We sell 3000 VA on-line UPSs to offices and small server rooms, and customers want longer runtime than the built-in battery gives.
We need an external battery cabinet that stands on the floor as a slim tower or lies flat in a rack.

1. Volume: 4,000 a year. Works cost: 400 euros at most, batteries included, with tooling that this volume can pay for.
2. Rack: 2U (88.9 mm high, 450 mm opening), carried on ledges along both sides. It takes our rack ears: four M4 screws a side, 8.5 mm below the top face, the first 60 mm behind the body's front edge, 20 mm apart. Depth over everything: 700 mm at most.
3. Floor: 240 mm wide at most. It stays up when tilted 10 degrees, and while batteries are drawn out.
4. Output: 72 V nominal (82 V float, 63 V cut-off), 50 A for a full discharge, at least 1,100 Wh nameplate.
5. It uses the sealed 12 V 9 Ah blocks we stock: 151 x 65 x 94 mm, 100 over the tabs, 2.5 kg.
6. The UPS cable ends in a keyed, touch-proof three-pole 75 A plug. A second cabinet must chain on.
7. The user can isolate the cabinet. Short circuits must clear. Exchanging batteries must never connect a charged set to a flat one.
8. Batteries are exchanged from the front, in the rack. One person lifts 20 kg at most; the whole cabinet weighs 50 kg at most.
9. Front trim pulls off by hand at 20 to 60 N. Live parts take a tool to reach. IP20. Earth pole to case: 0.1 ohm at most.
10. Indoors, 0 to 40 °C, silent.
11. It ships with batteries fitted: 3 g along its length.
12. We cut, fold, weld and coat sheet metal, and assemble cables. Suppliers nearby do machining, casting, moulding, extrusion, presswork and plating.

**Design reasoning**

**Fitting the blocks into 2U**

72 V takes six blocks in series. One string holds 6 x 12 x 9 = 648 Wh, so 1,100 Wh takes two strings: twelve blocks, 1,296 Wh and 30 kg. In 88.9 mm of height a block can only lie with its 65 mm side upright.

That leaves the plan view. With the 151 mm sides across the rack, only two fit in 450 mm, and they run six deep: 600 mm over the tabs. Add about 36 for foam and a wiring bay, 33 for a connector, and 55 for trim, front clearance and a switch handle, and I pass 700. With the 151 mm sides running front to back, four rows of three fit. They are 453 mm long, and there is depth left for a switch compartment. I take that.

One drawer of twelve blocks weighs over 30 kg, against a limit of 20. So there are two trays, one string each: 15 kg of blocks and about 3 kg of steel and wiring, 18 kg in all. In the tower the trays sit one above the other with the blocks upright. In the rack they lie side by side.

**Two strings that meet only behind a switch**

If the strings were joined ahead of a two-pole breaker, an empty bay would be live from the other tray. A charged tray pushed in beside a flat one would also see up to 82 - 63 = 19 V. I take about 17 milliohms a block, so 0.1 ohm a string: 19 / 0.2 = 95 A through the connector. So I use a four-pole breaker, two poles to each string. The strings meet only on its load side, on two copper busbars that run to both ports.

A dead short gives roughly 72 / 0.1 = 0.7 kA a string, 1.4 kA in all. Breaker and fuses are bought for 5 kA at 125 V DC. Each string carries 25 A, its poles are rated 35 A, its fuse 50 A and its tray connector 60 A. The fuse sits at mid-string, so a blown one leaves two halves of 36 V.

The busbars are 12 x 2 mm: 50 / 24 = 2.1 A/mm2. Beside a port's stud hole this rises to 50 / 13 = 3.8, over a few millimetres that are clamped under a washer. One shape, turned over, serves both poles.

At 50 A the blocks lose 12 x 25² x 0.017 = about 130 W. Over some 12 minutes, in 30 kg at about 1 kJ/kgK, that is 3 K. No fan is needed, which settles the silence. The blocks can vent hydrogen, so air passes through slots in trim, front plate and rear panel.

**A case that works both ways up**

The case is 85 x 430 x 573 mm. A 1.2 mm galvanised pan forms the rack floor, and a 1.0 mm cover wraps it with flush screws. Eight M4 clinch nuts take the rack ears.

In the rack, the floor spans 425 mm between ledges under about 360 N of trays. As a simple strip 490 mm long, 5wL⁴/384EI gives 24 mm of sag, and there are only 3.9 mm to the next unit. Thicker sheet costs mass everywhere. Instead the shelf that carries the upper tray in the tower stands on edge in the rack and hangs the middle of the floor from a front rail, the front plate and a rear bulkhead. I estimate 0.4 mm of sag, to be tested.

A tray is 209 mm wide in a 212 mm bay. Its rear end tapers 4 mm a side to find the opening. It slides on glide tape in the tower and on two pressed skids in the rack. Guides in the cover leave 1.5 mm over the lid, inside the 2 mm that the bought drawer connector floats. The connector is 50 mm off the tray's middle, so a tray turned over meets blank steel 24 mm short of home.

Inside a tray, foam presses each row lengthwise against lanced stops. An extruded ABS channel roofs the tabs and carries the row above.

The lid's ears stop on the front rail, and the front plate's four M4 screws clamp them there. At 3 g a tray pulls 18 x 9.81 x 3 = 530 N, or 265 N an ear. I estimate just under 200 MPa in the ears, to be tested. DX51D guarantees no yield strength, so the lid's steel must be ordered with one above that.

**Standing on 85 mm**

On its bare edge the cabinet has its centre of mass 215 mm up and some 5 mm off the middle, so it tips at about 10 degrees. It needs feet. Two cradles reach 109 mm each side, which moves tipping to about 25 degrees. Each cradle is two identical halves joined by dovetails, so one mould makes all four pieces. The case sits in them by weight alone, and lifts out for the rack. One person may do that only with both trays out, at 45.4 - 36 = 9.4 kg.

A tray drawn 140 mm shifts the centre of mass 18 x 140 / 45 = 56 mm; both shift it 112 mm. The front feet reach about 160 mm ahead of it. So a catch cut from the lid stops each tray at 140 mm. The user takes the weight, presses the catch flush and draws the tray out by its folding handle.

**Making 4,000 a year**

Press tools for eleven different sheet parts would never pay at this volume. They are punched or laser cut and folded, with one inner radius per gauge. The exceptions are the four guides, cropped from coil, and the copper, blanked in a compound die. Bezel and feet are moulded in flame-retardant ABS, with draft and slides for the side openings. The bezel snaps on by four hooks; screws would break the hand-removal rule. Blocks, breaker, ports, connectors, fuses, handles and fasteners are bought.

**Order of assembly**

Press in nuts and studs. Spot weld shelf and bulkhead into the pan and guides into the cover, weld in the rail, then coat only what shows. Build the rear panel with ports, breaker and busbars on the bench. Fit the sockets, then the panel, and connect both. Wire each row on the bench, every wire in its sleeve, tape on its channel, lower it into its tray, join the leads in the rear bay and screw on the lid. Then cover, trays, front plate and bezel. Test polarity, insulation and earth, label it, and stand it in the joined feet.

**Check against the brief**

1. Cost: not costed; parts, work and tooling must be priced against the 400 euros before release. Punched sheet, one foot mould, one busbar shape and no fan serve it, but the wires' sleeves add to it, and so will the electronics and runners below.
2. Rack: met in size, with the floor's sag still to be tested. 85 mm high, or 85.4 with the estimated sag, against 88.9; 430 wide, ear screws in place. Depth is 29 + 573 + 15 for the breaker handle = 617 mm.
3. Floor: met up to the catches, missed past them. 218 mm wide; tips at about 25 degrees by geometry; stands with both trays at their catches. Past the catch it relies on the user to bear the tray. Both trays, 490 mm out, shift the centre of mass 36 x 490 / 45 = 392 mm, so steel runners must reach further ahead of it than that. They must come off for the rack, and how they hold the case has to be worked out: ahead of the feet its underside has only two free ear nuts, both 8.5 mm from one edge. Foot stiffness is to be tested.
4. Output: 72 V and 1,296 Wh, met. The 50 A is met by ratings; the temperature rise is to be tested.
5. Blocks: met, with room for ones 1 mm wider or higher.
6. Ports: two of 75 A, keyed and touch-proof. That they fit the UPS cable's plug isn't shown: its make has to be found out and the ports bought to match. The lead to a second cabinet is not designed here, and must be before one can chain on.
7. Isolation: met for the batteries; the ports stay live while the UPS or a second cabinet is plugged in. Clearing a short is to be tested, and one within a single row of three blocks has no fuse in its path. So a row's wires must be built never to short, as is usual between blocks: each wears a braided glass sleeve over its insulation. The sleeve is bought at 7 mm outside at most, and the channel leaves 8.5 - 1.2 = 7.3 mm. Never joining a charged set to a flat one: missed. It holds while the breaker is open, but nothing forces the user to open it before drawing a tray, and closing it on unlike trays joins them. Both are left to rules, a weakness that can't stay. The breaker needs a release that holds it open while the front plate is off, or while the voltages of the trays and any live port lie too far apart; that limit is to be worked out. Room for the release has to be found too, as the four poles take 76 of the 80 mm between the rear panel's flanges.
8. Exchange: from the front. A tray is about 18 kg, which is met. The cabinet is 45.4 kg as drawn, which leaves 50 - 45.4 = 4.6 kg for the runners and the release; their masses have to be worked out. In the rack a tray can lie up to 2.5 mm to one side, more than the connector's 2 mm float. So the sockets' flanges sit 0.8 mm higher in the tower than the plugs do. That leaves 2.5 - 0.8 = 1.7 mm in the rack and, with the guides' 1.5 mm, √(0.8² + 1.5²) = 1.7 mm in the tower. Plugging in is to be tested both ways up.
9. Trim: estimated at 36 to 53 N when one end is pulled off first, to be tested. Live parts: met, behind four screws, though there is no lock. IP20: vents are 4 mm wide; the finger test is still to be run. Earth: bare, screwed laps and two studs; 0.1 ohm is to be tested.
10. Silent: met. 0 to 40 °C is to be tested.
11. 3 g: to be tested. The front plate is screwed along one edge only, so the carton's cushion must bear on the bezel's rim or on the bare plate.
12. Shop: met, with the release's electronics bought; all else is ordinary work for us and these suppliers.

**Still to be drawn**

The model that follows lacks these three, and each holds up its release:
- runners
- breaker release
- lead to a second cabinet

design.py (build123d, millimetres) builds the pieces and their assembly, and ends with product, the parts list, where each made piece names the folder of its shop programs. Its other words: bodies: what moves as one, the first standing still; joins: how the copies of a body hold; joints: a tree, each at 0 in the pose drawn; after: joints that move first; holds_by: the pair that keeps a setting, or hand, or load; stops: copies that meet at the end of a range; order: each copy with the way it comes from, and how far; show: about six seconds of the product at work; comes_out: pulls right out; limbs: a latch, tab or flap that bends as part of its piece; yearly: how many are made in a year; spec: the ratings, loads, sizes and flows of such a product; tools: tool points with their payload; harnesses: wires and cables with their ends, holds and runs, cut to length. Part 1 of 2:

FILE: design.py
"""Rack/tower UPS battery cabinet, 72 V 18 Ah: two plug-in trays of six blocks, a breaker and two ports."""
from functools import cache
from math import cos, radians, sin, tan

from build123d import *


SIDES = (-1, 1)
X, Y, Z = Vector(1, 0, 0), Vector(0, 1, 0), Vector(0, 0, 1)
DRAFT = 0.6
SLOPE = tan(radians(DRAFT))

# Case, 2U of IEC 60297; its origin is the middle of its front opening
WIDTH, HEIGHT, DEPTH = 85, 430, 573
THICK, THIN, RAIL_T = 1.2, 1.0, 1.5  # sheet gauges
FLOOR_X, ROOF_X = WIDTH / 2 - THICK, THIN - WIDTH / 2  # inner faces of pan and cover
COVER_PLAY = 0.2  # on each wall of the pan
WALL_Z = HEIGHT / 2 - THIN - COVER_PLAY - THICK  # inner face of the pan's walls
PANEL_Y = DEPTH - THICK  # inner face of the rear panel
LAP, LIP, SEAT, PANEL_LIP, WIDE_LAP = 14, 8, 16, 18, 24  # joining and stiffening flanges
CLEAR = {3: 3.4, 4: 4.5, 5: 5.5, 6: 6.6}  # ISO 273
CLINCH = {3: (4.2, 6.3, 1.5), 4: (5.4, 7.9, 2)}  # self-clinching nuts: hole, body, height
SCREW_X, NUT_EDGE = -34, 6.9  # the walls' nuts stand clear of the trays, and so far from the edge
COVER_SCREW_Y = [40 + 170 * i for i in range(4)]  # flush
EAR_SCREW_Y = [60 + 20 * i for i in range(4)]  # M4 for rack ears; the rack's rails carry the weight
COVER_SCREWS, EAR_SCREWS = ([(SCREW_X, y, s * HEIGHT / 2) for s in SIDES for y in ys] for ys in (COVER_SCREW_Y, EAR_SCREW_Y))
REAR_SCREWS = [(a * 25, b * 205) for a in SIDES for b in SIDES]
SINK_D, SINK_HOLE, SUNK_HEAD = 5.7, 4.3, 5.5  # ISO 7046 M3 and its true head
BAY_Z = [s * (WALL_Z + THICK / 2) / 2 for s in SIDES]
RAIL_Y, RAIL_DEPTH, RAIL_X, COLLAR_H = THICK + THIN, 32, -34.2, 1.3  # the rail's face, and its tapped collars
TONGUE, TONGUE_TAPER, TONGUE_SLOT = (30, 8), 2.5, (30.4, 2.4)  # of the divider, through the front plate
KEY, KEY_SLOT = 2.5, 1.5  # slots in rail and bulkhead set and carry the divider's edge
JIG_D, JIG_Z = 3, -8  # a pin through bulkhead and divider sets it square for welding
VENT, VENT_PITCH = (44, 4), 10
FRONT_VENTS, REAR_VENTS = [(-160, 15), (20, 15)], [(-190, 8), (120, 8)]  # lowest slot and count of each bank
EMBOSS_R = 3
LABEL, LABEL_Y, LABEL_Z = (0.2, 76, 76), 72, (-152, 80, 158)

# Bezel
WALL, FRAME_DEPTH, END_R, EDGE_R, SKIN_DRAFT = 2.5, 19.5, 18, 2.5, 2
GRILLE_HALF, GRILLE_END, GRILLE_LOW, GRILLE_HIGH, GRILLE_R = 36.5, 213, 20.5, 29, 20
STEP_Z, STEP_R = (-22, -7), 16
SLOT_W, SLOT_PITCH, SLOT_END, BAR_DEPTH, BAR_R = 3.8, 7.5, 206, 5.5, 0.8
SLOT_X = [(i - 3.5) * SLOT_PITCH for i in range(8)]
SEAM_X, SEAM_W, SEAM_DEPTH = 32.5, 1, 0.5
RIM, SIDE_SLOT_END, GAP_X, GAP_Z, BRIDGE_W = 7, 204, 38.5, (-14, 203), 2.4
BRIDGE_Z = [7 + 27 * i for i in (-6, -4, -2, *range(8))]
RIB_W, RIB_BACK = 2, 11  # cross ribs behind the bridges
HOOK_X, HOOK_Z, HOOK_W, HOOK_T, HOOK_TIP, BARB, BARB_ANGLE = 24.6, 182, 10, 1.8, 5.5, 0.8, 55
PEG_D, PEG_TIP, PEG_POINT, PEG_HOLE = 8, 9, 4, (8.3, 10)  # the lower hole is round, the upper one long
HOOK_SLOT = (5, HOOK_W + 2)  # leaves the bezel room to grow when warm
HOOK_SLOTS = [(a * (HOOK_X + 0.25 - HOOK_SLOT[0] / 2), b * HOOK_Z) for a in SIDES for b in SIDES]

# Feet
FOOT_Y, FOOT_BASE, FOOT_HEIGHT, FOOT_REACH, CRADLE = (130, 440), 11, 98, 109, 86
FOOT_WIDE, FOOT_NARROW, STRAP = 80, 65, 4
KNEE, TOE_Z, CROWN_X = (62, 35), 17, 61
GROOVE_Y, GROOVE_R, GROOVE_DEPTH = [(i - 3.5) * 6.5 for i in range(8)], 2, 1
FOOT_WEB = 2.5  # in the middle of the upright; the toe stays open
DOVETAIL_Y, DOVETAIL_NECK, DOVETAIL_HEAD, DOVETAIL_LENGTH, DOVETAIL_PLAY = 19, 14, 28, 12, 0.2
DETENT, DETENT_W, LEDGE_Z, DETENT_WALL, DETENT_SLOT = 0.8, 6, 3, 1.4, 3  # a lug on a springy wall, over the dovetail's ledge
MID_Z = FOOT_BASE + HEIGHT / 2

# Tray; its origin is the middle of the front wall's inner face
BLOCK_W, BLOCK_L, BLOCK_H = 65, 151, 94  # 12 V 9 Ah
PLAY, GUIDE_PLAY = 0.5, 1.5  # blocks 1 wider and higher still fit
TAB_X, TAB_Y, TAB_Z, TAB_W, TAB_T = 22.5, 50, 4.5, 6.35, 0.8  # IEC 61210 quick-connect tabs
SPACER_H, SPACER_T, SPACER_W = 8.5, 1.2, 61  # an extruded channel
FOAM, FOAM_T, FOAM_SET, FOAM_Z = (60, 44), 8, 5.5, 60  # presses each row lengthwise against its stops
ROW_END, END_BAY = FOAM_SET + 3 * BLOCK_L, 30.5  # fuse and plug are wired in the bay behind the rows
TRAY_L, TRAY_HALF = ROW_END + END_BAY, BLOCK_H + SPACER_H + 2 * PLAY + THIN
LID_X, BED_X = -BLOCK_W / 2 - PLAY, BLOCK_W / 2 + PLAY  # inner faces of lid and tray
BLOCK_Y, BLOCK_WAY = [FOAM_SET + (i + 0.5) * BLOCK_L for i in range(3)], (-1, 1, -1)  # tabs to the front or rear, so that no wires cross
ROW_Z = [THIN - TRAY_HALF + BLOCK_H + i * (SPACER_H + BLOCK_H) for i in (0, 1)]  # tops: upright in the tower, on their sides in a rack
TAPES = {"link": (0, -TAB_X, 63), "minus1": (0, 8, 63), "minus2": (1, -11, 57), "minus3": (2, 14, 48), "plus": (2, -14, 50)}  # block and place of each wire
STOP, STOP_Z = (40, 10), 52  # tabs lanced from tray and lid
END_TAPE = (LID_X + STOP[1] + 7, ROW_END + 3, 30)  # keeps the plus lead clear of the lid's stop
BEAD_Z, BEAD_W, BEAD_H, BEAD_L = 80, 10, 1.5, ROW_END - 40  # skids, near the floor's supports
TAIL, TAPER = 11, 20  # the rear end tapers on all four sides
TAIL_RISE, END_W = TAIL * tan(radians(TAPER)), 2 * TRAY_HALF - 11
EAR_Z, EAR_W, EAR_H, EAR_HOLE = 54, 40, 12.5, (8, 5.6)  # the lid's ears are screwed to the rail
LID_SCREW_X, LID_SCREW_Z, LID_LAP_X = -22.5, 89, -16
LID_LAPS = [(-LID_SCREW_Z, 20), (0, 58), (LID_SCREW_Z, 20)]  # they back the tray's front wall
LID_ENDS = (-2 * THIN, TRAY_L + 2 * THIN + COVER_PLAY)
LID_SCREWS = [((LID_SCREW_X, y, s * LID_SCREW_Z), way * Y) for way, y in zip(SIDES, LID_ENDS) for s in SIDES]
TRAY_X, TRAY_Y = FLOOR_X - BEAD_H - THIN - BED_X, 11
EAR_HOLES = [(RAIL_X - TRAY_X + PLAY, THICK - TRAY_Y, s * EAR_Z) for s in SIDES]
FRONT_SCREW_Z = [z + s * EAR_Z for z in BAY_Z for s in SIDES]
GLIDE, GLIDE_X, GLIDE_Y = (50, 475, 0.5), 12, 247
SHELF_Z = (-WALL_Z, THICK / 2)
TRAY_Z = [shelf + GLIDE[2] + TRAY_HALF for shelf in SHELF_Z]
DRAW, CATCH, CATCH_TIP, CATCH_ANGLE, CATCH_SLIT = 140, (100, 40), (20, 16), 2.5, 5  # the catch stops the tray before the tower tips
CATCH_Y = RAIL_Y + RAIL_T + DRAW - TRAY_Y  # its shoulders
CATCH_ROOT, CATCH_NOTCH = (LID_X - THIN / 2, CATCH_Y + CATCH[0], 0), 6.5
BULKHEAD_Y, BULKHEAD_X, WIRE_SHELF = TRAY_Y + TRAY_L + 5, -31, 30
GUIDE_X, GUIDE_Z, GUIDE_W = TRAY_X + LID_X - THIN - GUIDE_PLAY, [z + s * 68 for z in BAY_Z for s in SIDES], 24
GUIDE_Y = (RAIL_Y + RAIL_DEPTH + 2, BULKHEAD_Y - WIRE_SHELF - 2)
TIES, TIE_L, TIE_W, TIE_H = [(BULKHEAD_X, -15, z) for z in (15, -105)], 20, 4, 3  # bridges for cable ties
PLUG_Z, POLE_X = -50, 4.5  # off the middle: a tray that is turned over meets the blank bulkhead
NOSE, NOSE_L, NOSE_KEY, PLUG_FLANGE, PLUG_SCREW, PIN_L = (20, 8), 28, 2.5, 2.5, 15, 10  # drawer connector
SOCKET_Z, SOCKET_L, SOCKET_MOUTH, SOCKET_WINDOW = [z + PLUG_Z for z in TRAY_Z], 27, 24, (44, 18)
SOCKET_RISE = 0.8  # of the sockets' flanges over the plugs in the tower; in a rack the trays can lie 2.5 the same way
FUSE_AT, FUSE_PITCH, FUSE_T = (BED_X - 14, ROW_END + 11, sum(ROW_Z) / 2 + TAB_Z), 30, 0.8  # strip fuse 30 on M5 studs
FUSE_STUDS = [Vector(FUSE_AT) + s * FUSE_PITCH / 2 * Z for s in SIDES]
HOLDER, HOLDER_SCREW_Z = (BED_X - FUSE_AT[0], 16, 60), 25
HOLDER_SCREWS = [(BED_X + THIN, FUSE_AT[1], FUSE_AT[2] + s * HOLDER_SCREW_Z) for s in SIDES]
BAIL, BAIL_D, BAIL_AT, HANDLE_T, HANDLE_SCREWS = (36, 100), 6, (-7, -5, 0), 3, [(5, s * 28) for s in SIDES]  # folding handle

# Rear panel
BREAKER_Z, BREAKER, BREAKER_BOSS = -75, (76, 47, 63.5), (32, 36)
BREAKER_POLE_X = [(i - 1.5) * 19 for i in range(4)]  # the inner poles switch the lower string, the outer ones the upper
BREAKER_STUD_Z, PIVOT_Y, THROW = 24.5, -5, 50
BREAKER_SCREWS = [(a * BREAKER_POLE_X[-1], b * 26) for a in SIDES for b in SIDES]
PORTS_Z, PORT_PITCH, PORT, PORT_POLE_X, PORT_COLLAR = 3, 28, (48, 16), 16, 2.4
PORT_Z = [PORTS_Z + s * PORT_PITCH / 2 for s in SIDES]
PORT_POCKET, PORT_SCREWS = (56, 52), [(a * 24, b * 37) for a in SIDES for b in SIDES]
STUD_Y, STUD_L, BAR_T, BAR_W, RING_T = -49, 12, 2, 12, 1  # stud seats from the panel; bars and ring lugs
BREAKER_STUDS = [(x, STUD_Y, s * BREAKER_STUD_Z) for x in BREAKER_POLE_X for s in SIDES]
WASHER = {5: (5.3, 11, 1.2), 6: (6.4, 14, 1.5)}  # DIN 6796 conical washers, pressed flat
LINE_Z, LOAD_Z = BREAKER_Z - BREAKER_STUD_Z, BREAKER_Z + BREAKER_STUD_Z
FILM, FILM_Z = (0.5, 64, 144), -43  # on bulkhead and cover, facing the studs
EARTH_Z, BOND, EARTH_D = 100, (FLOOR_X, 15, 170), 5  # M5 clinch studs in the panel and the bulkhead's foot
BOND_AT = Vector(BOND) + BULKHEAD_Y * Y
PANEL_SCREWS = [(x, PORTS_Z + z) for x, z in PORT_SCREWS] + [(x, BREAKER_Z + z) for x, z in BREAKER_SCREWS]
PANEL_WINDOWS = [(BREAKER_BOSS, BREAKER_Z)] + [(PORT, z) for z in PORT_Z]

# Self-clinching nuts: seat, way, thread
COVER_NUTS = [((SCREW_X, y, s * WALL_Z), -s * Z, 3) for s in SIDES for y in COVER_SCREW_Y]
PAN_NUTS = [((SCREW_X, y, s * WALL_Z), -s * Z, 4) for s in SIDES for y in EAR_SCREW_Y] + [((x, PANEL_Y - THICK, z), -Y, 4) for x, z in REAR_SCREWS]
BULKHEAD_NUTS = [((TRAY_X, 0, z + SOCKET_RISE + s * PLUG_SCREW), -Y, 3) for z in SOCKET_Z for s in SIDES]
TRAY_NUTS = [((LID_SCREW_X, y, s * LID_SCREW_Z), way, 3) for y, way in ((0, Y), (TRAY_L, -Y)) for s in SIDES]
TRAY_NUTS += [((s * PLUG_SCREW, TRAY_L, PLUG_Z), -Y, 3) for s in SIDES]
HANDLE_NUTS = [((x, 0, z), Y, 4) for x, z in HANDLE_SCREWS]
PORT_NUTS = [((x, -THICK, z), -Y, 3) for x, z in PORT_SCREWS]


def across(size, middle=0):
    return middle - size / 2, middle + size / 2


def slab(xs, ys, zs, mode=Mode.ADD):
    """A box between limits, in the open builder."""
    with Locations(tuple(sum(span) / 2 for span in (xs, ys, zs))):
        Box(*(abs(b - a) for a, b in (xs, ys, zs)), mode=mode)


def rod(at, way, d, length, mode=Mode.ADD):
    """A cylinder from a point, in the open builder."""
    with Locations(Plane(at, z_dir=way)):
        Cylinder(d / 2, length, align=(Align.CENTER, Align.CENTER, Align.MIN), mode=mode)


def holes(points, way, d, depth):
    for at in points:
        rod(at, way, d, depth, Mode.SUBTRACT)


def outline(*corners):
    """A polygon; a corner's third number is its radius."""
    with BuildSketch() as sketch:
        Polygon(*(c[:2] for c in corners), align=None)
        for c in corners:
            if len(c) == 3:
                fillet(sketch.vertices().sort_by_distance((*c[:2], 0))[0], c[2])
    return sketch.sketch


def flange(heel, back, up, width, height, t, angle=90):
    """A bend of inner radius t, and its flange. heel: the middle of the outer corner; back: toward the parent face."""
    start = setback(t, angle)
    out, inward = (way.rotate(Axis.Z, -angle) for way in (-X, t * Y))
    with BuildSketch(Plane(heel, x_dir=back, z_dir=back.cross(up))) as section:
        with BuildLine():
            Polyline(start * out, height * out, height * out + inward, start * out + inward)
            RadiusArc(start * out + inward, (start, t), -t)
            Line((start, t), (start, 0))
            RadiusArc((start, 0), start * out, 2 * t)
        make_face()
    extrude(section.sketch, width / 2, both=True)


def setback(t, angle):
    """From a bend's heel to where the flat begins."""
    return 2 * t * tan(radians(angle / 2))


def tail(heel, up, width, wall=0):
    """One face of a tray's tapered rear end, and the end wall that follows it."""
    ramp = TAIL * Y + TAIL_RISE * up
    flange(heel, -Y, up, width, ramp.length - setback(THIN, 90 - TAPER) * bool(wall), THIN, TAPER)
    if wall:
        flange(Vector(heel) + ramp, -ramp, cos(radians(TAPER)) * up - sin(radians(TAPER)) * Y, width, wall, THIN, 90 - TAPER)


def row_stops(x, up):
    """Tabs lanced from a sheet whose inner face is at x."""
    middle, root = x - up * THIN / 2, ROW_END + THIN / 2
    for s in SIDES:
        slab(across(THIN, middle), (root - STOP[1], root), across(STOP[0], s * STOP_Z), Mode.SUBTRACT)
        slab((middle, middle + up * STOP[1]), across(THIN, root), across(STOP[0], s * STOP_Z))


def countersinks(planes):
    with Locations(*planes):
        CounterSinkHole(SINK_HOLE / 2, SINK_D / 2, THIN, 90)


def nut_holes(nuts, t):
    for at, way, d in nuts:
        holes([at], -way, CLINCH[d][0], t)


def emboss(at, along, way, length, width, height, t):
    """A pressed rise with walls at 45 degrees; length and width are those of its top."""
    for sunk, mode in ((0, Mode.ADD), (t, Mode.SUBTRACT)):
        sections = []
        for rise in (0, height):
            with BuildSketch(Plane(at, x_dir=along, z_dir=way).offset(rise - sunk)) as section:
                RectangleRounded(length + 2 * (height - rise), width + 2 * (height - rise), EMBOSS_R + height - rise)
            sections.append(section.sketch)
        loft(sections, ruled=True, mode=mode)


def vents(banks):
    with BuildSketch(Plane.XZ) as slots:
        with Locations(*((0, z + i * VENT_PITCH) for z, count in banks for i in range(count))):
            SlotOverall(*VENT)
    extrude(slots.sketch, THICK, dir=Y, mode=Mode.SUBTRACT)


def make_pan():
    bend, outer = 2 * THICK, WALL_Z + THICK
    length = PANEL_Y - bend
    with BuildPart() as pan:
        slab((FLOOR_X, WIDTH / 2), (0, length), across(2 * (outer - bend)))
        slab((FLOOR_X, WIDTH / 2), (length, DEPTH), across(2 * (outer - bend - THICK)))
        for s in SIDES:
            flange((WIDTH / 2, length / 2, s * outer), -s * Z, -X, length, WIDTH / 2 - SCREW_X + NUT_EDGE, THICK)
            flange((0, PANEL_Y, s * outer), -Y, -s * Z, 72, SEAT, THICK)  # seats the rear panel
        nut_holes(PAN_NUTS + COVER_NUTS, THICK)
    return pan.part


def make_cover():
    with BuildPart() as cover:
        slab((-WIDTH / 2, ROOF_X), (0, DEPTH), across(HEIGHT - 4 * THIN))
        for s in SIDES:
            flange((-WIDTH / 2, DEPTH / 2, s * HEIGHT / 2), -s * Z, X, DEPTH, WIDTH - 1, THIN)
            holes([at for at in EAR_SCREWS if s * at[2] > 0], -s * Z, CLEAR[4], THIN)
        countersinks(Plane(at, z_dir=at[2] * Z) for at in COVER_SCREWS)
    return cover.part


def make_front_rail():  # a channel that ties the pan's walls, carries the divider and holds the trays
    bend, high, middle = 2 * RAIL_T, GUIDE_X - ROOF_X, RAIL_Y + RAIL_DEPTH / 2
    with BuildPart() as rail:
        slab((ROOF_X, ROOF_X + RAIL_T), across(RAIL_DEPTH - 2 * bend, middle), across(2 * (WALL_Z - bend)))
        for s, y, passes in zip(SIDES, across(RAIL_DEPTH, middle), (CATCH_TIP[1], CATCH[1])):
            flange((ROOF_X, y, 0), -s * Y, X, 2 * (WALL_Z - bend - RAIL_T), high, RAIL_T)
            flange((ROOF_X, middle, s * WALL_Z), -s * Z, X, RAIL_DEPTH - 3 * bend, high - bend, RAIL_T)  # its weld stays out of the bay
            for z in BAY_Z:  # a catch passes the rear flange, and only its tip the front one
                slab((GUIDE_X - CATCH_NOTCH, GUIDE_X), across(bend, y), across(passes + 6, z), Mode.SUBTRACT)
        for z in FRONT_SCREW_Z:
            rod((RAIL_X, RAIL_Y, z), Y, 4 + RAIL_T, RAIL_T + COLLAR_H)
            holes([(RAIL_X, RAIL_Y, z)], Y, 4, RAIL_T + COLLAR_H)
        slab((GUIDE_X - KEY, GUIDE_X), across(bend, RAIL_Y + RAIL_DEPTH), across(KEY_SLOT), Mode.SUBTRACT)
    return rail.part


def make_divider():  # the upper tray's shelf; in a rack it hangs the floor from rail, front plate and bulkhead
    bend, top, front, rail = 2 * THICK, ROOF_X + RAIL_T, THICK + PLAY, RAIL_Y + RAIL_DEPTH / 2
    (left, right), foot = across(TONGUE[0], TRAY_X), (LIP + 2, BULKHEAD_Y - bend)
    with BuildPart() as divider:
        slab((GUIDE_X, FLOOR_X - bend), (front, foot[1]), across(THICK))  # the rail's flanges bear on its edge
        slab((GUIDE_X - KEY, 0), (rail, BULKHEAD_Y + THICK - WIRE_SHELF + KEY), across(THICK))
        for ys in (across(RAIL_DEPTH - 4 * bend, rail), GUIDE_Y):
            slab((top + bend, 0), ys, across(THICK))
            flange((top, sum(ys) / 2, -THICK / 2), X, Z, ys[1] - ys[0], WIDE_LAP, THICK)
        flange((FLOOR_X, sum(foot) / 2, -THICK / 2), -X, Z, foot[1] - foot[0], LAP, THICK)
        flange((TRAY_X, BULKHEAD_Y, THICK / 2), -Y, -Z, 60, LAP, THICK)
        with BuildSketch():
            add(outline((left, front), (left, -1), (left + TONGUE_TAPER, -TONGUE[1]), (right - TONGUE_TAPER, -TONGUE[1]), (right, -1), (right, front)))
        extrude(amount=THICK / 2, both=True)
        holes([(TRAY_X, BULKHEAD_Y, JIG_Z)], -Y, JIG_D, THICK)
    return divider.part


def make_tray_guide():  # a channel in the cover that keeps a tray in line with its socket
    with BuildPart() as guide:
        slab((0, THIN), GUIDE_Y, across(GUIDE_W - 4 * THIN))
        for s in SIDES:
            flange((0, sum(GUIDE_Y) / 2, s * GUIDE_W / 2), -s * Z, X, GUIDE_Y[1] - GUIDE_Y[0], GUIDE_X - ROOF_X, THIN)
    return guide.part


def make_bulkhead():  # carries the sockets; the upper one's leads pass the breaker on its forward flange
    bend = 2 * THICK
    with BuildPart() as bulkhead:
        slab((BULKHEAD_X + bend, FLOOR_X - bend), (0, THICK), across(2 * (WALL_Z - bend)))
        flange((BULKHEAD_X, THICK, 0), X, -Y, 2 * (WALL_Z - 2 * bend), WIRE_SHELF, THICK)
        flange((FLOOR_X, 0, 0), -X, Y, 2 * (WALL_Z - 2 * bend), WIDE_LAP, THICK)
        for s in SIDES:
            flange(((BULKHEAD_X + FLOOR_X) / 2, 0, s * WALL_Z), -s * Z, Y, FLOOR_X - BULKHEAD_X - 4 * bend, LAP, THICK)
        for z in SOCKET_Z:
            slab(across(SOCKET_WINDOW[0], TRAY_X), (0, THICK), across(SOCKET_WINDOW[1], z + SOCKET_RISE), Mode.SUBTRACT)
        slab(across(bend, BULKHEAD_X), across(2 * (KEY + PLAY), THICK - WIRE_SHELF), across(KEY_SLOT), Mode.SUBTRACT)
        nut_holes(BULKHEAD_NUTS, THICK)
        holes([BOND], -X, EARTH_D, THICK)
        holes([(TRAY_X, 0, JIG_Z)], Y, JIG_D, THICK)
        for sunk, mode in ((0, Mode.ADD), (THICK, Mode.SUBTRACT)):
            with BuildSketch(*(Plane(at, x_dir=Z, z_dir=-Y) for at in TIES)), Locations((0, TIE_H / 2 - sunk)):
                Trapezoid(TIE_L, TIE_H, 45)
            extrude(amount=TIE_W / 2, both=True, mode=mode)
    return bulkhead.part


def make_front_plate():
    bend, edge, end = 2 * THICK, FLOOR_X - PLAY, WALL_Z - PLAY
    with BuildPart() as plate:
        slab((ROOF_X + PLAY, edge - bend), (0, THICK), across(2 * (end - bend)))
        flange((edge, 0, 0), -X, Y, 2 * (end - 2 * bend), LIP, THICK)
        for s in SIDES:
            flange((TRAY_X, 0, s * end), -s * Z, Y, 56, LIP, THICK)
        for x, z in HOOK_SLOTS:
            slab(across(HOOK_SLOT[0], x), (0, THICK), across(HOOK_SLOT[1], z), Mode.SUBTRACT)
        with BuildSketch(Plane.XZ):
            with Locations((0, HOOK_Z)):
                SlotOverall(PEG_HOLE[1], PEG_HOLE[0], rotation=90)
            with Locations((0, -HOOK_Z)):
                Circle(PEG_HOLE[0] / 2)
            with Locations((TRAY_X, 0)):
                Rectangle(*TONGUE_SLOT)
        extrude(amount=-THICK, mode=Mode.SUBTRACT)
        holes([(RAIL_X, 0, z) for z in FRONT_SCREW_Z], Y, CLEAR[4], THICK)
        vents(FRONT_VENTS)
    return plate.part


def make_rear_panel():
    edge = FLOOR_X - 0.2
    with BuildPart() as panel:
        slab(across(2 * edge - 4 * THICK), (0, THICK), across(2 * WALL_Z))
        for s in SIDES:
            flange((s * edge, THICK, 0), -s * X, -Y, 2 * (WALL_Z - 2 * THICK), PANEL_LIP, THICK)
        holes([(x, 0, z) for x, z in REAR_SCREWS], Y, CLEAR[4], THICK)
        holes([(x, 0, z) for x, z in PANEL_SCREWS], Y, CLEAR[3], THICK)
        holes([(0, 0, EARTH_Z)], Y, EARTH_D, THICK)
        for (wide, high), z in PANEL_WINDOWS:
            slab(across(wide + PLAY), (0, THICK), across(high + PLAY, z), Mode.SUBTRACT)
        vents(REAR_VENTS)
    return panel.part


def make_port_plate():  # its pocket traps the ports' collars against the panel
    with BuildPart() as plate:
        slab(across(70), (-THICK, 0), across(86))
        emboss((0, -THICK, 0), X, -Y, *PORT_POCKET, PORT_COLLAR, THICK)
        for z in PORT_Z:
            slab(across(PORT[0] + PLAY), (-5, 0), across(PORT[1] + PLAY, z - PORTS_Z), Mode.SUBTRACT)
        nut_holes(PORT_NUTS, THICK)
    return plate.part


def make_tray():
    under, rim, heel = BED_X + THIN, LID_X + LAP, TRAY_L + THIN - TAIL
    end, inset = heel - setback(THIN, TAPER), under - TAIL_RISE
    with BuildPart() as tray:
        slab((BED_X, under), (THIN, end), across(2 * TRAY_HALF - 4 * THIN))
        flange((under, -THIN, 0), Y, -X, END_W, under - LID_X - THIN - PLAY, THIN)
        tail((under, heel, 0), -X, END_W, 2 * (inset - THIN))
        for s in SIDES:
            flange((under, (THIN + end) / 2, s * TRAY_HALF), -s * Z, -X, end - THIN, under - rim, THIN)
            slab((rim, inset), (-THIN, 0), (0, s * TRAY_HALF))  # closes the corner, so that the front wall can't fold in
            tail(((rim + inset) / 2, heel, s * TRAY_HALF), -s * Z, inset - rim)
            emboss((under, ROW_END / 2, s * BEAD_Z), Y, X, BEAD_L, BEAD_W, BEAD_H, THIN)  # skid
        row_stops(BED_X, -1)
        slab(across(NOSE[0] + PLAY), (TRAY_L, TRAY_L + THIN), across(NOSE[1] + PLAY, PLUG_Z), Mode.SUBTRACT)
        nut_holes(TRAY_NUTS + HANDLE_NUTS, THIN)
        countersinks(Plane(at, z_dir=X) for at in HOLDER_SCREWS)
    return tray.part


def make_tray_lid():
    top, heel, ear, root = LID_X - THIN, LID_ENDS[1] - TAIL, THICK - TRAY_Y, CATCH_ROOT[1]
    end = heel - setback(THIN, TAPER)
    with BuildPart() as lid:
        slab((top, LID_X), (0, end), across(2 * TRAY_HALF - 4 * THIN))
        tail((top, heel, 0), X, END_W, LID_LAP_X - top - TAIL_RISE)
        slab((-PLUG_SCREW - 6, 0), across(THIN, LID_ENDS[1] - THIN / 2), across(NOSE[1] + 8, PLUG_Z), Mode.SUBTRACT)
        for z, width in LID_LAPS:
            flange((top, LID_ENDS[0], z), Y, X, width, LID_LAP_X - top, THIN)
        for s in SIDES:
            flange((top, end / 2, s * TRAY_HALF), -s * Z, X, end, LAP, THIN)
            slab((top, LID_X), (ear + 2 * THIN, 0), across(EAR_W, s * EAR_Z))
            flange((LID_X, ear, s * EAR_Z), Y, -X, EAR_W, EAR_H, THIN)
        with BuildSketch(*(Plane(at, x_dir=Z, z_dir=Y) for at in EAR_HOLES)):
            RectangleRounded(*EAR_HOLE, 2)
        extrude(amount=THIN, mode=Mode.SUBTRACT)
        for at, way in LID_SCREWS:
            holes([at], -way, CLEAR[3], THIN)
        row_stops(LID_X, 1)
        # the catch springs out of its window; a thumb on its tip presses it flush
        slab((top, LID_X), (CATCH_Y - CATCH_TIP[0] - CATCH_SLIT, root + CATCH_SLIT), across(CATCH[1] + 2 * CATCH_SLIT), Mode.SUBTRACT)
        slab((top, LID_X), (root + setback(THIN, CATCH_ANGLE), root + CATCH_SLIT), across(CATCH[1]))
        flange((LID_X, root, 0), Y, -X, CATCH[1], CATCH[0] + CATCH_TIP[0], THIN, CATCH_ANGLE)
        for s in SIDES:
            slab((top - LAP, top), (CATCH_Y - CATCH_TIP[0] - 1, CATCH_Y), (s * CATCH_TIP[1] / 2, s * CATCH[1]), Mode.SUBTRACT)
    return lid.part


def frame_profile(inset):
    """The bezel's frame from the side, so far under its skin."""
    end, depth = HEIGHT / 2 - inset, FRAME_DEPTH - inset
    front = end - depth * tan(radians(SKIN_DRAFT))
    return outline((0, -end), (0, end), (-depth, front, END_R - inset), (-depth, -front, END_R - inset))


def grille_profile(inset, end_inset=None):
    """The stepped grille from the side, so far under its skin."""
    end_inset = inset if end_inset is None else end_inset
    end, low, high = GRILLE_END - end_inset, GRILLE_LOW - inset, GRILLE_HIGH - inset
    lean, shift = tan(radians(SKIN_DRAFT)), inset * tan(radians(15))
    return outline((0, -end), (0, end), (-high, end - high * lean, GRILLE_R - inset), (-high, STEP_Z[1] + shift, STEP_R - inset),
                   (-low, STEP_Z[0] + shift, STEP_R + inset), (-low, low * lean - end, GRILLE_R - inset))


def drafted(profile, half, edge=0):
    """A side profile made solid between leaning sides, with rounded edges."""
    front = half - 40 * tan(radians(SKIN_DRAFT))
    with BuildPart() as body:
        with BuildSketch(Plane.YZ):
            add(profile)
        extrude(amount=WIDTH, both=True)
        with BuildSketch():
            add(outline((-half, 0), (-front, -40), (front, -40), (half, 0)))
        extrude(amount=HEIGHT, both=True, mode=Mode.INTERSECT)
        if edge:
            fillet([e for e in body.edges() if abs(e.center().X) > 1 and e.center().Y < -0.01], edge)
    return body.part


@cache
def bezel_skin():
    with BuildPart() as skin:
        add(drafted(grille_profile(0), GRILLE_HALF, BAR_R))
        with BuildSketch(*(Plane.YZ.offset(s * SEAM_X) for s in SIDES)):
            Rectangle(3 * GRILLE_HIGH, HEIGHT)
            add(grille_profile(SEAM_DEPTH), mode=Mode.SUBTRACT)
        extrude(amount=SEAM_W / 2, both=True, mode=Mode.SUBTRACT)
        add(drafted(frame_profile(0), WIDTH / 2, EDGE_R))
    return skin.part


@cache
def bezel_room():
    """The hollow behind the bezel; it breaks out on both sides under the raised grille."""
    with BuildPart() as room:
        with BuildSketch(Plane.YZ):
            add(grille_profile(WALL))
            add(outline((-8, GAP_Z[0] - 1), (-8, GAP_Z[1] + 1), (-GRILLE_HIGH, GAP_Z[1]), (-GRILLE_HIGH, GAP_Z[0])), mode=Mode.INTERSECT)
        extrude(amount=GAP_X, both=True)
        add(bezel_skin(), mode=Mode.INTERSECT)
        add(drafted(frame_profile(WALL), WIDTH / 2 - WALL))
        add(drafted(grille_profile(WALL), GRILLE_HALF - WALL))
        with BuildSketch(Plane.YZ):  # the bars are deeper than the wall
            with Locations((-RIB_BACK, 0)):
                Rectangle(GRILLE_HIGH, HEIGHT, align=(Align.MAX, Align.CENTER))
            add(grille_profile(BAR_DEPTH, WALL), mode=Mode.SUBTRACT)
        extrude(amount=SLOT_X[-1], both=True, mode=Mode.SUBTRACT)
    return room.part


def side_slot():
    with BuildSketch() as slot:
        add(frame_profile(WALL))
        with Locations((-RIM, 0)):
            Rectangle(FRAME_DEPTH, 2 * SIDE_SLOT_END, align=(Align.MAX, Align.CENTER), mode=Mode.INTERSECT)
    return slot.sketch


def hook_face(root):
    """A hook's outer face, from the back of its bar to the barb's crest; the outermost slot lies over it."""
    x, y = HOOK_X + 0.1, THICK - 0.1
    return [(SLOT_X[-1] - SLOT_W / 2 + (GRILLE_HIGH + root) * SLOPE, root), (x, y), (x + BARB, y + BARB / tan(radians(BARB_ANGLE)))]


HOOKS = [(-HOOK_Z, BAR_DEPTH - GRILLE_LOW), (HOOK_Z, BAR_DEPTH - GRILLE_HIGH)]  # height and root


def hook_pair(z, root):
    inner, half = HOOK_X - HOOK_T, HOOK_W / 2
    side = [(root, half + 0.3), (HOOK_TIP - 3, half - 0.1), (HOOK_TIP, half - 2)]
    with BuildPart() as hooks:
        with BuildSketch(Plane.XY.offset(z)):
            add(outline(*hook_face(root), (inner + 1.1, HOOK_TIP), (inner + 0.3, HOOK_TIP), (inner, -RIB_BACK), (inner - 1.5, root)))
        extrude(amount=HOOK_W, both=True)
        with BuildSketch(Plane.YZ):
            add(outline(*((y, z + s * w) for s in SIDES for y, w in side[::-s])))
        extrude(amount=WIDTH, mode=Mode.INTERSECT)
        mirror(about=Plane.YZ)
    return hooks.part


def braced_peg(z, root):
    """A rib that braces a pair of hooks, and on it a pointed cross that finds the front plate before they do."""
    with BuildPart() as peg:
        with BuildSketch(Plane((0, root, z), x_dir=X, z_dir=Y)):
            Rectangle(2 * HOOK_X - HOOK_T, RIB_W)
            Rectangle(RIB_W, PEG_D + 1)
        extrude(amount=PEG_TIP - root, taper=DRAFT)
        with BuildSketch(Plane.XY.offset(z)):
            add(outline((0, root), (HOOK_X, root), (HOOK_X, -RIB_BACK), (PEG_D / 2 + 0.15, -RIB_BACK), (PEG_D / 2 - 0.05, PEG_TIP - PEG_POINT), (1.2, PEG_TIP), (0, PEG_TIP)))
        revolve(axis=Axis((0, 0, z), Y), mode=Mode.INTERSECT)
    return peg.part


def make_bezel():
    front = Plane.XZ.offset(GRILLE_HIGH)
    with BuildPart() as ribs:
        with BuildSketch(front), Locations(*((0, z) for z in BRIDGE_Z)):
            Rectangle(WIDTH, RIB_W)
        extrude(amount=RIB_BACK - GRILLE_HIGH, taper=DRAFT)
        add(bezel_room(), mode=Mode.INTERSECT)
    with BuildPart() as bezel:
        add(bezel_skin())
        with BuildSketch(front), Locations(*((x, 0) for x in SLOT_X)):
            Rectangle(SLOT_W, 2 * SLOT_END)
        extrude(amount=-GRILLE_HIGH, taper=DRAFT, mode=Mode.SUBTRACT)
        lips = [e for e in bezel.edges() if e.center().Y < -RIB_BACK and abs(e.center().Z) < SLOT_END - 1]
        fillet([e for e in lips if min(abs(e.center().X - x) for x in SLOT_X) < 0.6 * SLOT_W], BAR_R)
        add(bezel_room(), mode=Mode.SUBTRACT)
        with BuildSketch(*(Plane.YZ.offset(s * WIDTH / 2) for s in SIDES)):
            add(side_slot())
            with Locations(*((0, z) for z in BRIDGE_Z)):
                Rectangle(WIDTH, BRIDGE_W, mode=Mode.SUBTRACT)
        extrude(amount=2 * WALL, both=True, mode=Mode.SUBTRACT)
        add(ribs.part)
        for z, root in HOOKS:
            add([hook_pair(z, root), braced_peg(z, root)])
    return bezel.part


def foot_loop(bottom):
    """Upright, strap and toe from the front, down to a height."""
    return outline((CRADLE / 2 + (bottom - FOOT_BASE) * SLOPE, bottom), (FOOT_REACH, bottom), (FOOT_REACH - 0.5, TOE_Z, 9), (*KNEE, 14),
                   (CROWN_X, FOOT_HEIGHT, 12), (CRADLE / 2 + (FOOT_HEIGHT - FOOT_BASE) * SLOPE, FOOT_HEIGHT, 5))


def foot_window():
    """The opening through the loop; it widens to both sides."""
    with BuildPart() as window:
        for y, wall in ((0, STRAP), (FOOT_WIDE / 2 + 1, STRAP - 0.5)):
            with BuildSketch(Plane.XZ.offset(y)):
                add(foot_loop(0))
                offset(amount=-wall)
                with Locations((0, FOOT_BASE + wall - 3)):
                    Rectangle(FOOT_REACH, FOOT_HEIGHT, align=Align.MIN, mode=Mode.INTERSECT)
        loft(ruled=True)
        mirror(about=Plane.XZ)
        slab((0, KNEE[0]), across(FOOT_WEB), (0, FOOT_HEIGHT), Mode.SUBTRACT)
    return window.part


def foot_plan():
    """The sole, with a dovetail and its socket: two like halves lock together."""
    neck, head, deep = DOVETAIL_NECK / 2, DOVETAIL_HEAD / 2, DOVETAIL_LENGTH
    with BuildSketch() as plan:
        Rectangle(FOOT_REACH, FOOT_WIDE, align=(Align.MIN, Align.CENTER))
        for s, play, mode in ((1, 0, Mode.ADD), (-1, DOVETAIL_PLAY, Mode.SUBTRACT)):
            with Locations((0, s * DOVETAIL_Y)):
                end, wide = -s * (deep + play), head + 1.5 * play
                Polygon((0, neck + play), (end, wide), (end, -wide), (0, -neck - play), align=None, mode=mode)
    return plan.sketch


def foot_pockets():
    neck, head, deep = DOVETAIL_NECK / 2, DOVETAIL_HEAD / 2, DOVETAIL_LENGTH
    socket = [(0, neck + 3), (deep - 1, head + WALL), (deep + DETENT_WALL + DETENT_SLOT + WALL, head + WALL)]
    with BuildPart() as pockets:
        with BuildSketch():
            with Locations((FOOT_REACH / 2, 0)):
                Rectangle(FOOT_REACH - 6, FOOT_WIDE - 2 * WALL)
            Rectangle(2 * FOOT_REACH, 2, mode=Mode.SUBTRACT)
            with Locations((CRADLE / 2 + 12, 0)), GridLocations(20, 0, 4, 1):
                Rectangle(2, FOOT_WIDE, mode=Mode.SUBTRACT)
            for way, half, mode in ((-1, socket, Mode.SUBTRACT), (1, [(3.5 - deep, head - 5), (4, neck - 4)], Mode.ADD)):
                add(outline(*((x, way * DOVETAIL_Y + s * y) for s in SIDES for x, y in half[::-s])), mode=mode)
        extrude(amount=FOOT_BASE - 3, taper=1)
    return pockets.part


def detent_face():
    """The underside of the lug in the socket, from its wall to its crest."""
    return [(DOVETAIL_LENGTH - s * DETENT, LEDGE_Z + s * DETENT + 0.1) for s in SIDES]


def make_foot_half():
    loop = Plane.XZ * foot_loop(0)
    strap = Wire([e for e in loop.edges() if e.center().X > CRADLE / 2 + STRAP + 3 and e.center().Z > 1])
    with BuildPart() as grooves:
        crown = max((0, 1), key=lambda end: (strap @ end).Z)
        with BuildSketch(Plane(strap @ crown + Z * (GROOVE_R - GROOVE_DEPTH), x_dir=Z, z_dir=strap % crown)):
            Circle(GROOVE_R)
        sweep(path=strap)
    sides = outline((-FOOT_WIDE / 2, 0), (FOOT_WIDE / 2, 0), (FOOT_NARROW / 2, FOOT_HEIGHT + 1), (-FOOT_NARROW / 2, FOOT_HEIGHT + 1))
    with BuildPart() as sole:
        extrude(foot_plan(), FOOT_BASE, taper=DRAFT)
        slab((CRADLE / 2 + STRAP, 2 * FOOT_REACH), across(2 * FOOT_WIDE), across(FOOT_HEIGHT), Mode.SUBTRACT)
        extrude(Plane.YZ * sides, 2 * FOOT_REACH, both=True, mode=Mode.INTERSECT)
        with BuildSketch(Plane.XZ.offset(-DOVETAIL_Y)), Locations((-DOVETAIL_LENGTH, LEDGE_Z)):
            add(outline((0, 0), (1, 1), (1.2, FOOT_BASE), (0, FOOT_BASE)))
        extrude(amount=DETENT_W / 2 + 1, both=True, mode=Mode.SUBTRACT)
        with BuildSketch(Plane.XY.offset(FOOT_BASE)), Locations((DOVETAIL_LENGTH + DOVETAIL_PLAY + DETENT_WALL + DETENT_SLOT / 2, -DOVETAIL_Y)):
            RectangleRounded(DETENT_SLOT, DOVETAIL_HEAD, 1)
        extrude(amount=-FOOT_BASE, taper=DRAFT, mode=Mode.SUBTRACT)
        with BuildSketch(Plane.XZ.offset(DOVETAIL_Y)):
            add(outline(*detent_face(), (DOVETAIL_LENGTH + DETENT, FOOT_BASE - 1)))
        extrude(amount=DETENT_W / 2, both=True)
    with BuildPart() as foot:
        extrude(loop, FOOT_WIDE, both=True)
        extrude(Plane.YZ * sides, 2 * FOOT_REACH, both=True, mode=Mode.INTERSECT)
        fillet([e for e in foot.edges() if abs(e.center().Y) > 1 and e.center().Z > 1], EDGE_R)
        add(sole.part)
        add(foot_window(), mode=Mode.SUBTRACT)
        add(foot_pockets(), mode=Mode.SUBTRACT)
        with Locations(*((0, y, 0) for y in GROOVE_Y)):
            add(grooves.part, mode=Mode.SUBTRACT)
    return foot.part


def spacer_section():
    half = [(SPACER_W / 2, SPACER_H), (SPACER_W / 2, 0), (SPACER_W / 2 - SPACER_T, 0), (SPACER_W / 2 - SPACER_T, SPACER_H - SPACER_T)]
    return [(s * x, z) for s in SIDES for x, z in half[::-s]]


def make_block_spacer():  # roofs a row's tabs and wires, and carries the row above
    with BuildPart() as spacer:
        with BuildSketch(Plane.XZ):
            add(outline(*spacer_section()))
        extrude(amount=3 * BLOCK_L, dir=Y)
    return spacer.part


def make_foam_strip():
    with BuildPart() as strip:
        with BuildSketch(Plane.XZ):
            RectangleRounded(*FOAM, 2)
        extrude(amount=-FOAM_T)
    return strip.part


def make_glide_strip():  # under each tray of the tower
    with BuildPart() as strip:
        slab(across(GLIDE[0]), across(GLIDE[1]), (0, GLIDE[2]))
    return strip.part


def make_terminal_barrier():
    with BuildPart() as film:
        with BuildSketch():
            RectangleRounded(*FILM[1:], 2)
        extrude(amount=FILM[0])
    return film.part


def make_label():
    with BuildPart() as label:
        with BuildSketch(Plane.YZ):
            RectangleRounded(*LABEL[1:], 2)
        extrude(amount=-LABEL[0])
    return label.part


def make_busbar():  # from both strings' load studs to one pole of both ports; turned over for the other pole
    (inner, outer), (low, high), top = across(BAR_W, PORT_POLE_X), across(14, LOAD_Z), PORT_Z[1] + 7
    near, far = BREAKER_POLE_X[2] - 6.5, BREAKER_POLE_X[3] + 6.5
    with BuildPart() as bar:
        with BuildSketch(Plane.XZ):
            add(outline((near, low, 2), (far, low, 2), (far, high, 2), (outer, high, 2), (outer, top, 2), (inner, top, 2), (inner, high, 2), (near, high, 2)))
        extrude(amount=BAR_T / 2, both=True)
        holes([(x, -BAR_T / 2, LOAD_Z) for x in BREAKER_POLE_X[2:]], Y, CLEAR[6], BAR_T)
        holes([(PORT_POLE_X, -BAR_T / 2, z) for z in PORT_Z], Y, CLEAR[5], BAR_T)
    return bar.part


def make_earth_link():
    with BuildPart() as link:
        with BuildSketch(Plane.XZ):
            SlotCenterToCenter(PORT_PITCH, BAR_W, rotation=90)
            with GridLocations(0, PORT_PITCH, 1, 2):
                Circle(CLEAR[5] / 2, mode=Mode.SUBTRACT)
        extrude(amount=BAR_T / 2, both=True)
    return link.part


def make_battery_block():  # plus is the tab at +x
    with BuildPart() as block:
        slab(across(BLOCK_W), across(BLOCK_L), (-BLOCK_H, 0))
        fillet(block.edges(), 1.5)
        for s in SIDES:
            slab(across(TAB_W, s * TAB_X), (TAB_Y, TAB_Y + 11), across(TAB_T, TAB_Z))
            slab(across(TAB_W, s * TAB_X), (TAB_Y + 11 - TAB_T, TAB_Y + 11), (0, TAB_Z))
    return block.part


def nose(play=0):
    """The drawer connector's section; two cut corners key it."""
    with BuildSketch(Plane.XZ) as section:
        Rectangle(NOSE[0] + play, NOSE[1] + play)
        chamfer(section.vertices().group_by(Axis.Y)[-1], NOSE_KEY)
    return section.sketch


def make_tray_plug():
    # its contacts are drawn in one with the housing
    with BuildPart() as plug:
        extrude(Pos(0, -THIN) * nose(), NOSE_L + THIN, Y)
        chamfer(plug.edges().group_by(Axis.Y)[-1], 1.5)
        slab(across(2 * PLUG_SCREW + 8), (0, PLUG_FLANGE), across(NOSE[1] + 4))
        holes([(s * PLUG_SCREW, 0, 0) for s in SIDES], Y, CLEAR[3], PLUG_FLANGE)
        holes([(s * POLE_X, NOSE_L, 0) for s in SIDES], -Y, 3.6, PIN_L + 1)
    return plug.part


def make_tray_socket():  # its pins end 14 down a mouth too narrow for a finger
    # its insert floats to meet the plug; insert, pins and flange are drawn as one
    with BuildPart() as socket:
        slab(across(NOSE[0] + 8), (0, SOCKET_L), across(NOSE[1] + 7))
        slab(across(NOSE[0] + 8), (0, PLUG_FLANGE), across(2 * PLUG_SCREW + 8, SOCKET_RISE))
        extrude(nose(PLAY), SOCKET_MOUTH, Y, mode=Mode.SUBTRACT)
        chamfer(socket.faces().sort_by(Axis.Y)[0].inner_wires()[0].edges(), 2.4)
        holes([(0, 0, SOCKET_RISE + s * PLUG_SCREW) for s in SIDES], Y, CLEAR[3], PLUG_FLANGE)
        for s in SIDES:
            rod((s * POLE_X, SOCKET_MOUTH, 0), -Y, 3.55, PIN_L)
    return socket.part


def make_fuse_holder():
    with BuildPart() as holder:
        slab((0, HOLDER[0]), across(HOLDER[1]), across(HOLDER[2]))
        for s in SIDES:
            rod((0, 0, s * FUSE_PITCH / 2), -X, 5, STUD_L)
            holes([(HOLDER[0], 0, s * HOLDER_SCREW_Z)], -X, 3, 7)
    return holder.part


def make_fuse():
    with BuildPart() as fuse:
        slab((-FUSE_T, 0), across(12), across(FUSE_PITCH + 11))
        slab((-7, 0), across(12), across(16))
        holes([(0, 0, s * FUSE_PITCH / 2) for s in SIDES], -X, CLEAR[5], FUSE_T)
    return fuse.part


def make_handle_base():
    with BuildPart() as base:
        slab((BAIL_AT[0], 12), (-THIN - HANDLE_T, -THIN), across(76))
        rod(Vector(BAIL_AT) - 38 * Z, Z, BAIL_D + 2, 76)
        holes([Vector(BAIL_AT) - 38 * Z], Z, BAIL_D + 0.1, 76)
        holes([(x, -THIN, z) for x, z in HANDLE_SCREWS], -Y, CLEAR[4], HANDLE_T)
    return base.part


def make_handle_bail():
    with BuildSketch(Plane.XZ) as loop:
        RectangleRounded(*BAIL, 10, align=(Align.MIN, Align.CENTER))
    with BuildPart() as bail:
        with BuildSketch():
            Circle(BAIL_D / 2)
        sweep(path=loop.sketch.wire())
    return bail.part


def make_breaker():
    with BuildPart() as breaker:
        slab(across(BREAKER[0]), (-BREAKER[1], 0), across(BREAKER[2]))
        slab(across(BREAKER_BOSS[0]), (0, 3), across(BREAKER_BOSS[1]))
        holes([(-14.2, PIVOT_Y, 0)], X, 14.2, 28.4)
        for angle in (-THROW / 2, 0, THROW / 2):  # the handle's opening is its stop
            with Locations(Location((0, PIVOT_Y, 0), (angle, 0, 0))):
                Box(28.4, 20, 6, align=(Align.CENTER, Align.MIN, Align.CENTER), mode=Mode.SUBTRACT)
        for stud in BREAKER_STUDS:
            rod(stud, Y, 12, -STUD_Y - BREAKER[1])
            rod(stud, -Y, 6, STUD_L)
        holes([(x, 0, z) for x, z in BREAKER_SCREWS], -Y, 3, 7)
    return breaker.part


def make_breaker_handle():
    with BuildPart() as handle:
        slab(across(28), (0, 21), across(6))
        fillet(handle.edges().filter_by(Axis.X).group_by(Axis.Y)[-1], 2)
        rod((-14, 0, 0), X, 14, 28)
    return handle.part


def make_dc_port():  # plus, earth and minus, each 12 down a keyed mouth too narrow for a finger
    # contacts and studs are drawn in one with the housing
    with BuildPart() as port:
        slab(across(PORT[0]), (-42, 6), across(PORT[1]))
        slab(across(PORT[0] + 5), (-PORT_COLLAR, 0), across(PORT[1] + 5))
        for x in (-PORT_POLE_X, 0, PORT_POLE_X):
            slab(across(10, x), (-18, 6), across(5), Mode.SUBTRACT)
            slab(across(3, x), (-18, 6), (0, 5), Mode.SUBTRACT)
            slab(across(7, x), (-18, -6), across(2))
            rod((x, STUD_Y, 0), Y, 10, 8)
            rod((x, STUD_Y, 0), -Y, 5, STUD_L)
    return port.part


def make_screw(d, length, head, high):
    """A pan or button head."""
    with BuildPart() as screw:
        rod((0, 0, 0), Z, head, high)
        fillet(screw.edges().sort_by(Axis.Z)[-1], high / 2)
        rod((0, 0, 0), -Z, d, length)
        for a, b in ((d, d / 4), (d / 4, d)):
            slab(across(a), across(b), (high / 2, high), Mode.SUBTRACT)
    return screw.part


def make_nut(d, flats, high):
    with BuildPart() as nut:
        with BuildSketch():
            RegularPolygon(flats / 2, 6, major_radius=False)
            Circle(d / 2, mode=Mode.SUBTRACT)
        extrude(amount=high)
    return nut.part


def make_sunk_screw():
    """ISO 7046 M3x6."""
    with BuildPart() as screw:
        with BuildSketch(Plane.XZ):
            add(outline((0, 0), (0, -6), (1.5, -6), (1.5, 1.5 - SINK_D / 2), (SUNK_HEAD / 2, (SUNK_HEAD - SINK_D) / 2), (SUNK_HEAD / 2, 0)))
        revolve(axis=Axis.Z)
        for a, b in ((2.8, 0.7), (0.7, 2.8)):
            slab(across(a), across(b), (-1, 0), Mode.SUBTRACT)
    return screw.part


def make_clinch_nut(d):
    shank, body, high = CLINCH[d]
    with BuildPart() as nut:
        rod((0, 0, 0), Z, body, high)
        rod((0, 0, 0), -Z, shank, 0.9)
        Hole(d / 2)
    return nut.part


def make_washer(d):
    bore, outside, thick = WASHER[d]
    with BuildPart() as washer:
        rod((0, 0, 0), Z, outside, thick)
        Hole(bore / 2)
    return washer.part


def make_earth_stud():  # its head is pressed flush into the sheet
    with BuildPart() as stud:
        rod((0, 0, 0), Z, EARTH_D, STUD_L)
    return stud.part


def spot(x=0, y=0, z=0, tray=None):
    """A point of the case, or of the tray at that height, above the floor."""
    return [x, y, z + MID_Z] if tray is None else [x + TRAY_X, y + TRAY_Y, z + tray + MID_Z]


def place(*at, tray=None, way=Z):
    """Puts a piece there, with its z axis along way."""
    return Plane(spot(*at, tray=tray), x_dir=Y if way.X else X, z_dir=way).location


def copies(piece, first, last=None):
    return [f"{piece}-{n}" for n in range(first, (last or first) + 1)]


def of_tray(k, piece, count=1):
    return copies(piece, k * count + 1, (k + 1) * count)


def put(pieces, way, travel):
    return {"put": pieces, "from": list(way), "travel": travel}

def tray_steps(k):
    """Each row is wired upright on the bench and roofed; only its two leads are joined in the tray."""
    nuts, screws, rows = of_tray(k, "Tray nut", 6), of_tray(k, "Lid screw", 4), []
    for row in (2 * k, 2 * k + 1):
        first, *rest = of_tray(row, "Battery block", 3)
        steps = [{"put": [first]}, *[put([block], Y, 20) for block in rest], put(of_tray(row, "Block spacer"), Z, 30)]
        rows += [{"group": f"row {row + 1}", "steps": steps}, put([f"@row {row + 1}"], -X, 80)]
    return [{"put": of_tray(k, "Tray")}, put(nuts[:2] + of_tray(k, "Handle nut", 2), Y, 10), put(nuts[2:], -Y, 10),
            put(of_tray(k, "Handle base") + of_tray(k, "Handle bail"), -Y, 20), put(of_tray(k, "Handle screw", 2), -Y, 20),
            put(of_tray(k, "Tray plug"), Y, 30), put(of_tray(k, "Plug screw", 2), Y, 30), put(of_tray(k, "Foam strip", 2), -X, 80),
            put(of_tray(k, "Fuse holder"), -X, 80), put(of_tray(k, "Holder screw", 2), X, 20), put(of_tray(k, "Fuse"), -X, 80), *rows,
            put(of_tray(k, "Fuse washer", 2), -X, 80), put(of_tray(k, "Fuse nut", 2), -X, 80),
            put(of_tray(k, "Tray lid"), -X, 30), put(screws[:2], -Y, 20), put(screws[2:], Y, 20)]


def tray_copies(steps):
    return [c for step in steps for c in (tray_copies(step["steps"]) if "steps" in step else step["put"]) if c[0] != "@"]


def power_wire(net, run, colour):
    """It bears 51 A: more than the fuse's 50, which is more than the 44 at which a 35 A pole must trip."""
    return [net, f"{run[0]}.1", f"{run[-1]}.1", f"AWG10 {colour} silicone", 25]


def row_harness(row):
    """Two jumpers and two leads, each in a braided glass sleeve. A string runs from the plug's minus through the lower row, the fuse and the upper row."""
    k, upper = divmod(row, 2)
    z, blocks, ends = TRAY_Z[k], of_tray(row, "Battery block", 3), {}
    for n, (block, y, way) in enumerate(zip(blocks, BLOCK_Y, BLOCK_WAY), 1):
        for pole, s in zip("np", SIDES):  # insulated receptacles, pushed 6 onto the tabs
            at = spot(way * s * TAB_X, y + way * (TAB_Y + 6), ROW_Z[upper] + TAB_Z, z)
            ends[f"b{n}{pole}"] = {"on": block, "by": "spade 6.3", "at": at, "out": [0, -way, 0], "row": [1, 0, 0]}
    for name in ("b2p", "b3n"):  # these two stand back to back
        ends[name].update(by="flag 6.3", out=[-1, 0, 0], row=[0, 1, 0])
    s, later = SIDES[upper], f"@row {2 * k + 2}"
    ends["fuse"] = {"on": f"Fuse holder-{k + 1}", "by": "ring M5", "at": spot(*(FUSE_STUDS[upper] - FUSE_T * X), z), "out": [0, 0, s], "row": [-1, 0, 0], "after": later}
    ends["plug"] = {"on": f"Tray plug-{k + 1}", "by": "ferrule", "at": spot(-s * POLE_X, TRAY_L, PLUG_Z, z), "out": [0, -1, 0], "amps": 60, "after": later}
    holds = {name: {"by": "tape", "on": blocks[n], "at": spot(x, BLOCK_Y[n] + y, ROW_Z[upper] + TAB_Z - 1, z), "along": [0, 1, 0]} for name, (n, x, y) in TAPES.items()}
    minus, plus = ["b1n", 109, "minus1", 147, "minus2", 146, "minus3"], ["b3p", 96, "plus"]
    if upper:
        holds["end"] = {"by": "tape", "on": blocks[2], "at": spot(*END_TAPE, z), "along": [0, 0, -1]}
        leads = [("MID", [*minus, 56, "fuse"], "yellow"), ("BAT+", [*plus, 105, "end", 100, spot(-24, ROW_END + 10, -20, z), "plug"], "red")]
    else:
        leads = [("BAT-", [*minus, 100, "plug"], "black"), ("MID", [*plus, 69, spot(0, ROW_END + 10, 0, z), "fuse"], "yellow")]
    wires = [("LINK1", ["b1p", 108, "link", 133, "b2n"], "yellow"), ("LINK2", ["b2p", 62, "b3n"], "yellow"), *leads]
    return {"name": f"Row {row + 1}", "after": blocks[-1], "ends": ends, "holds": holds, "runs": [w[1] for w in wires], "wires": [power_wire(*w) for w in wires]}
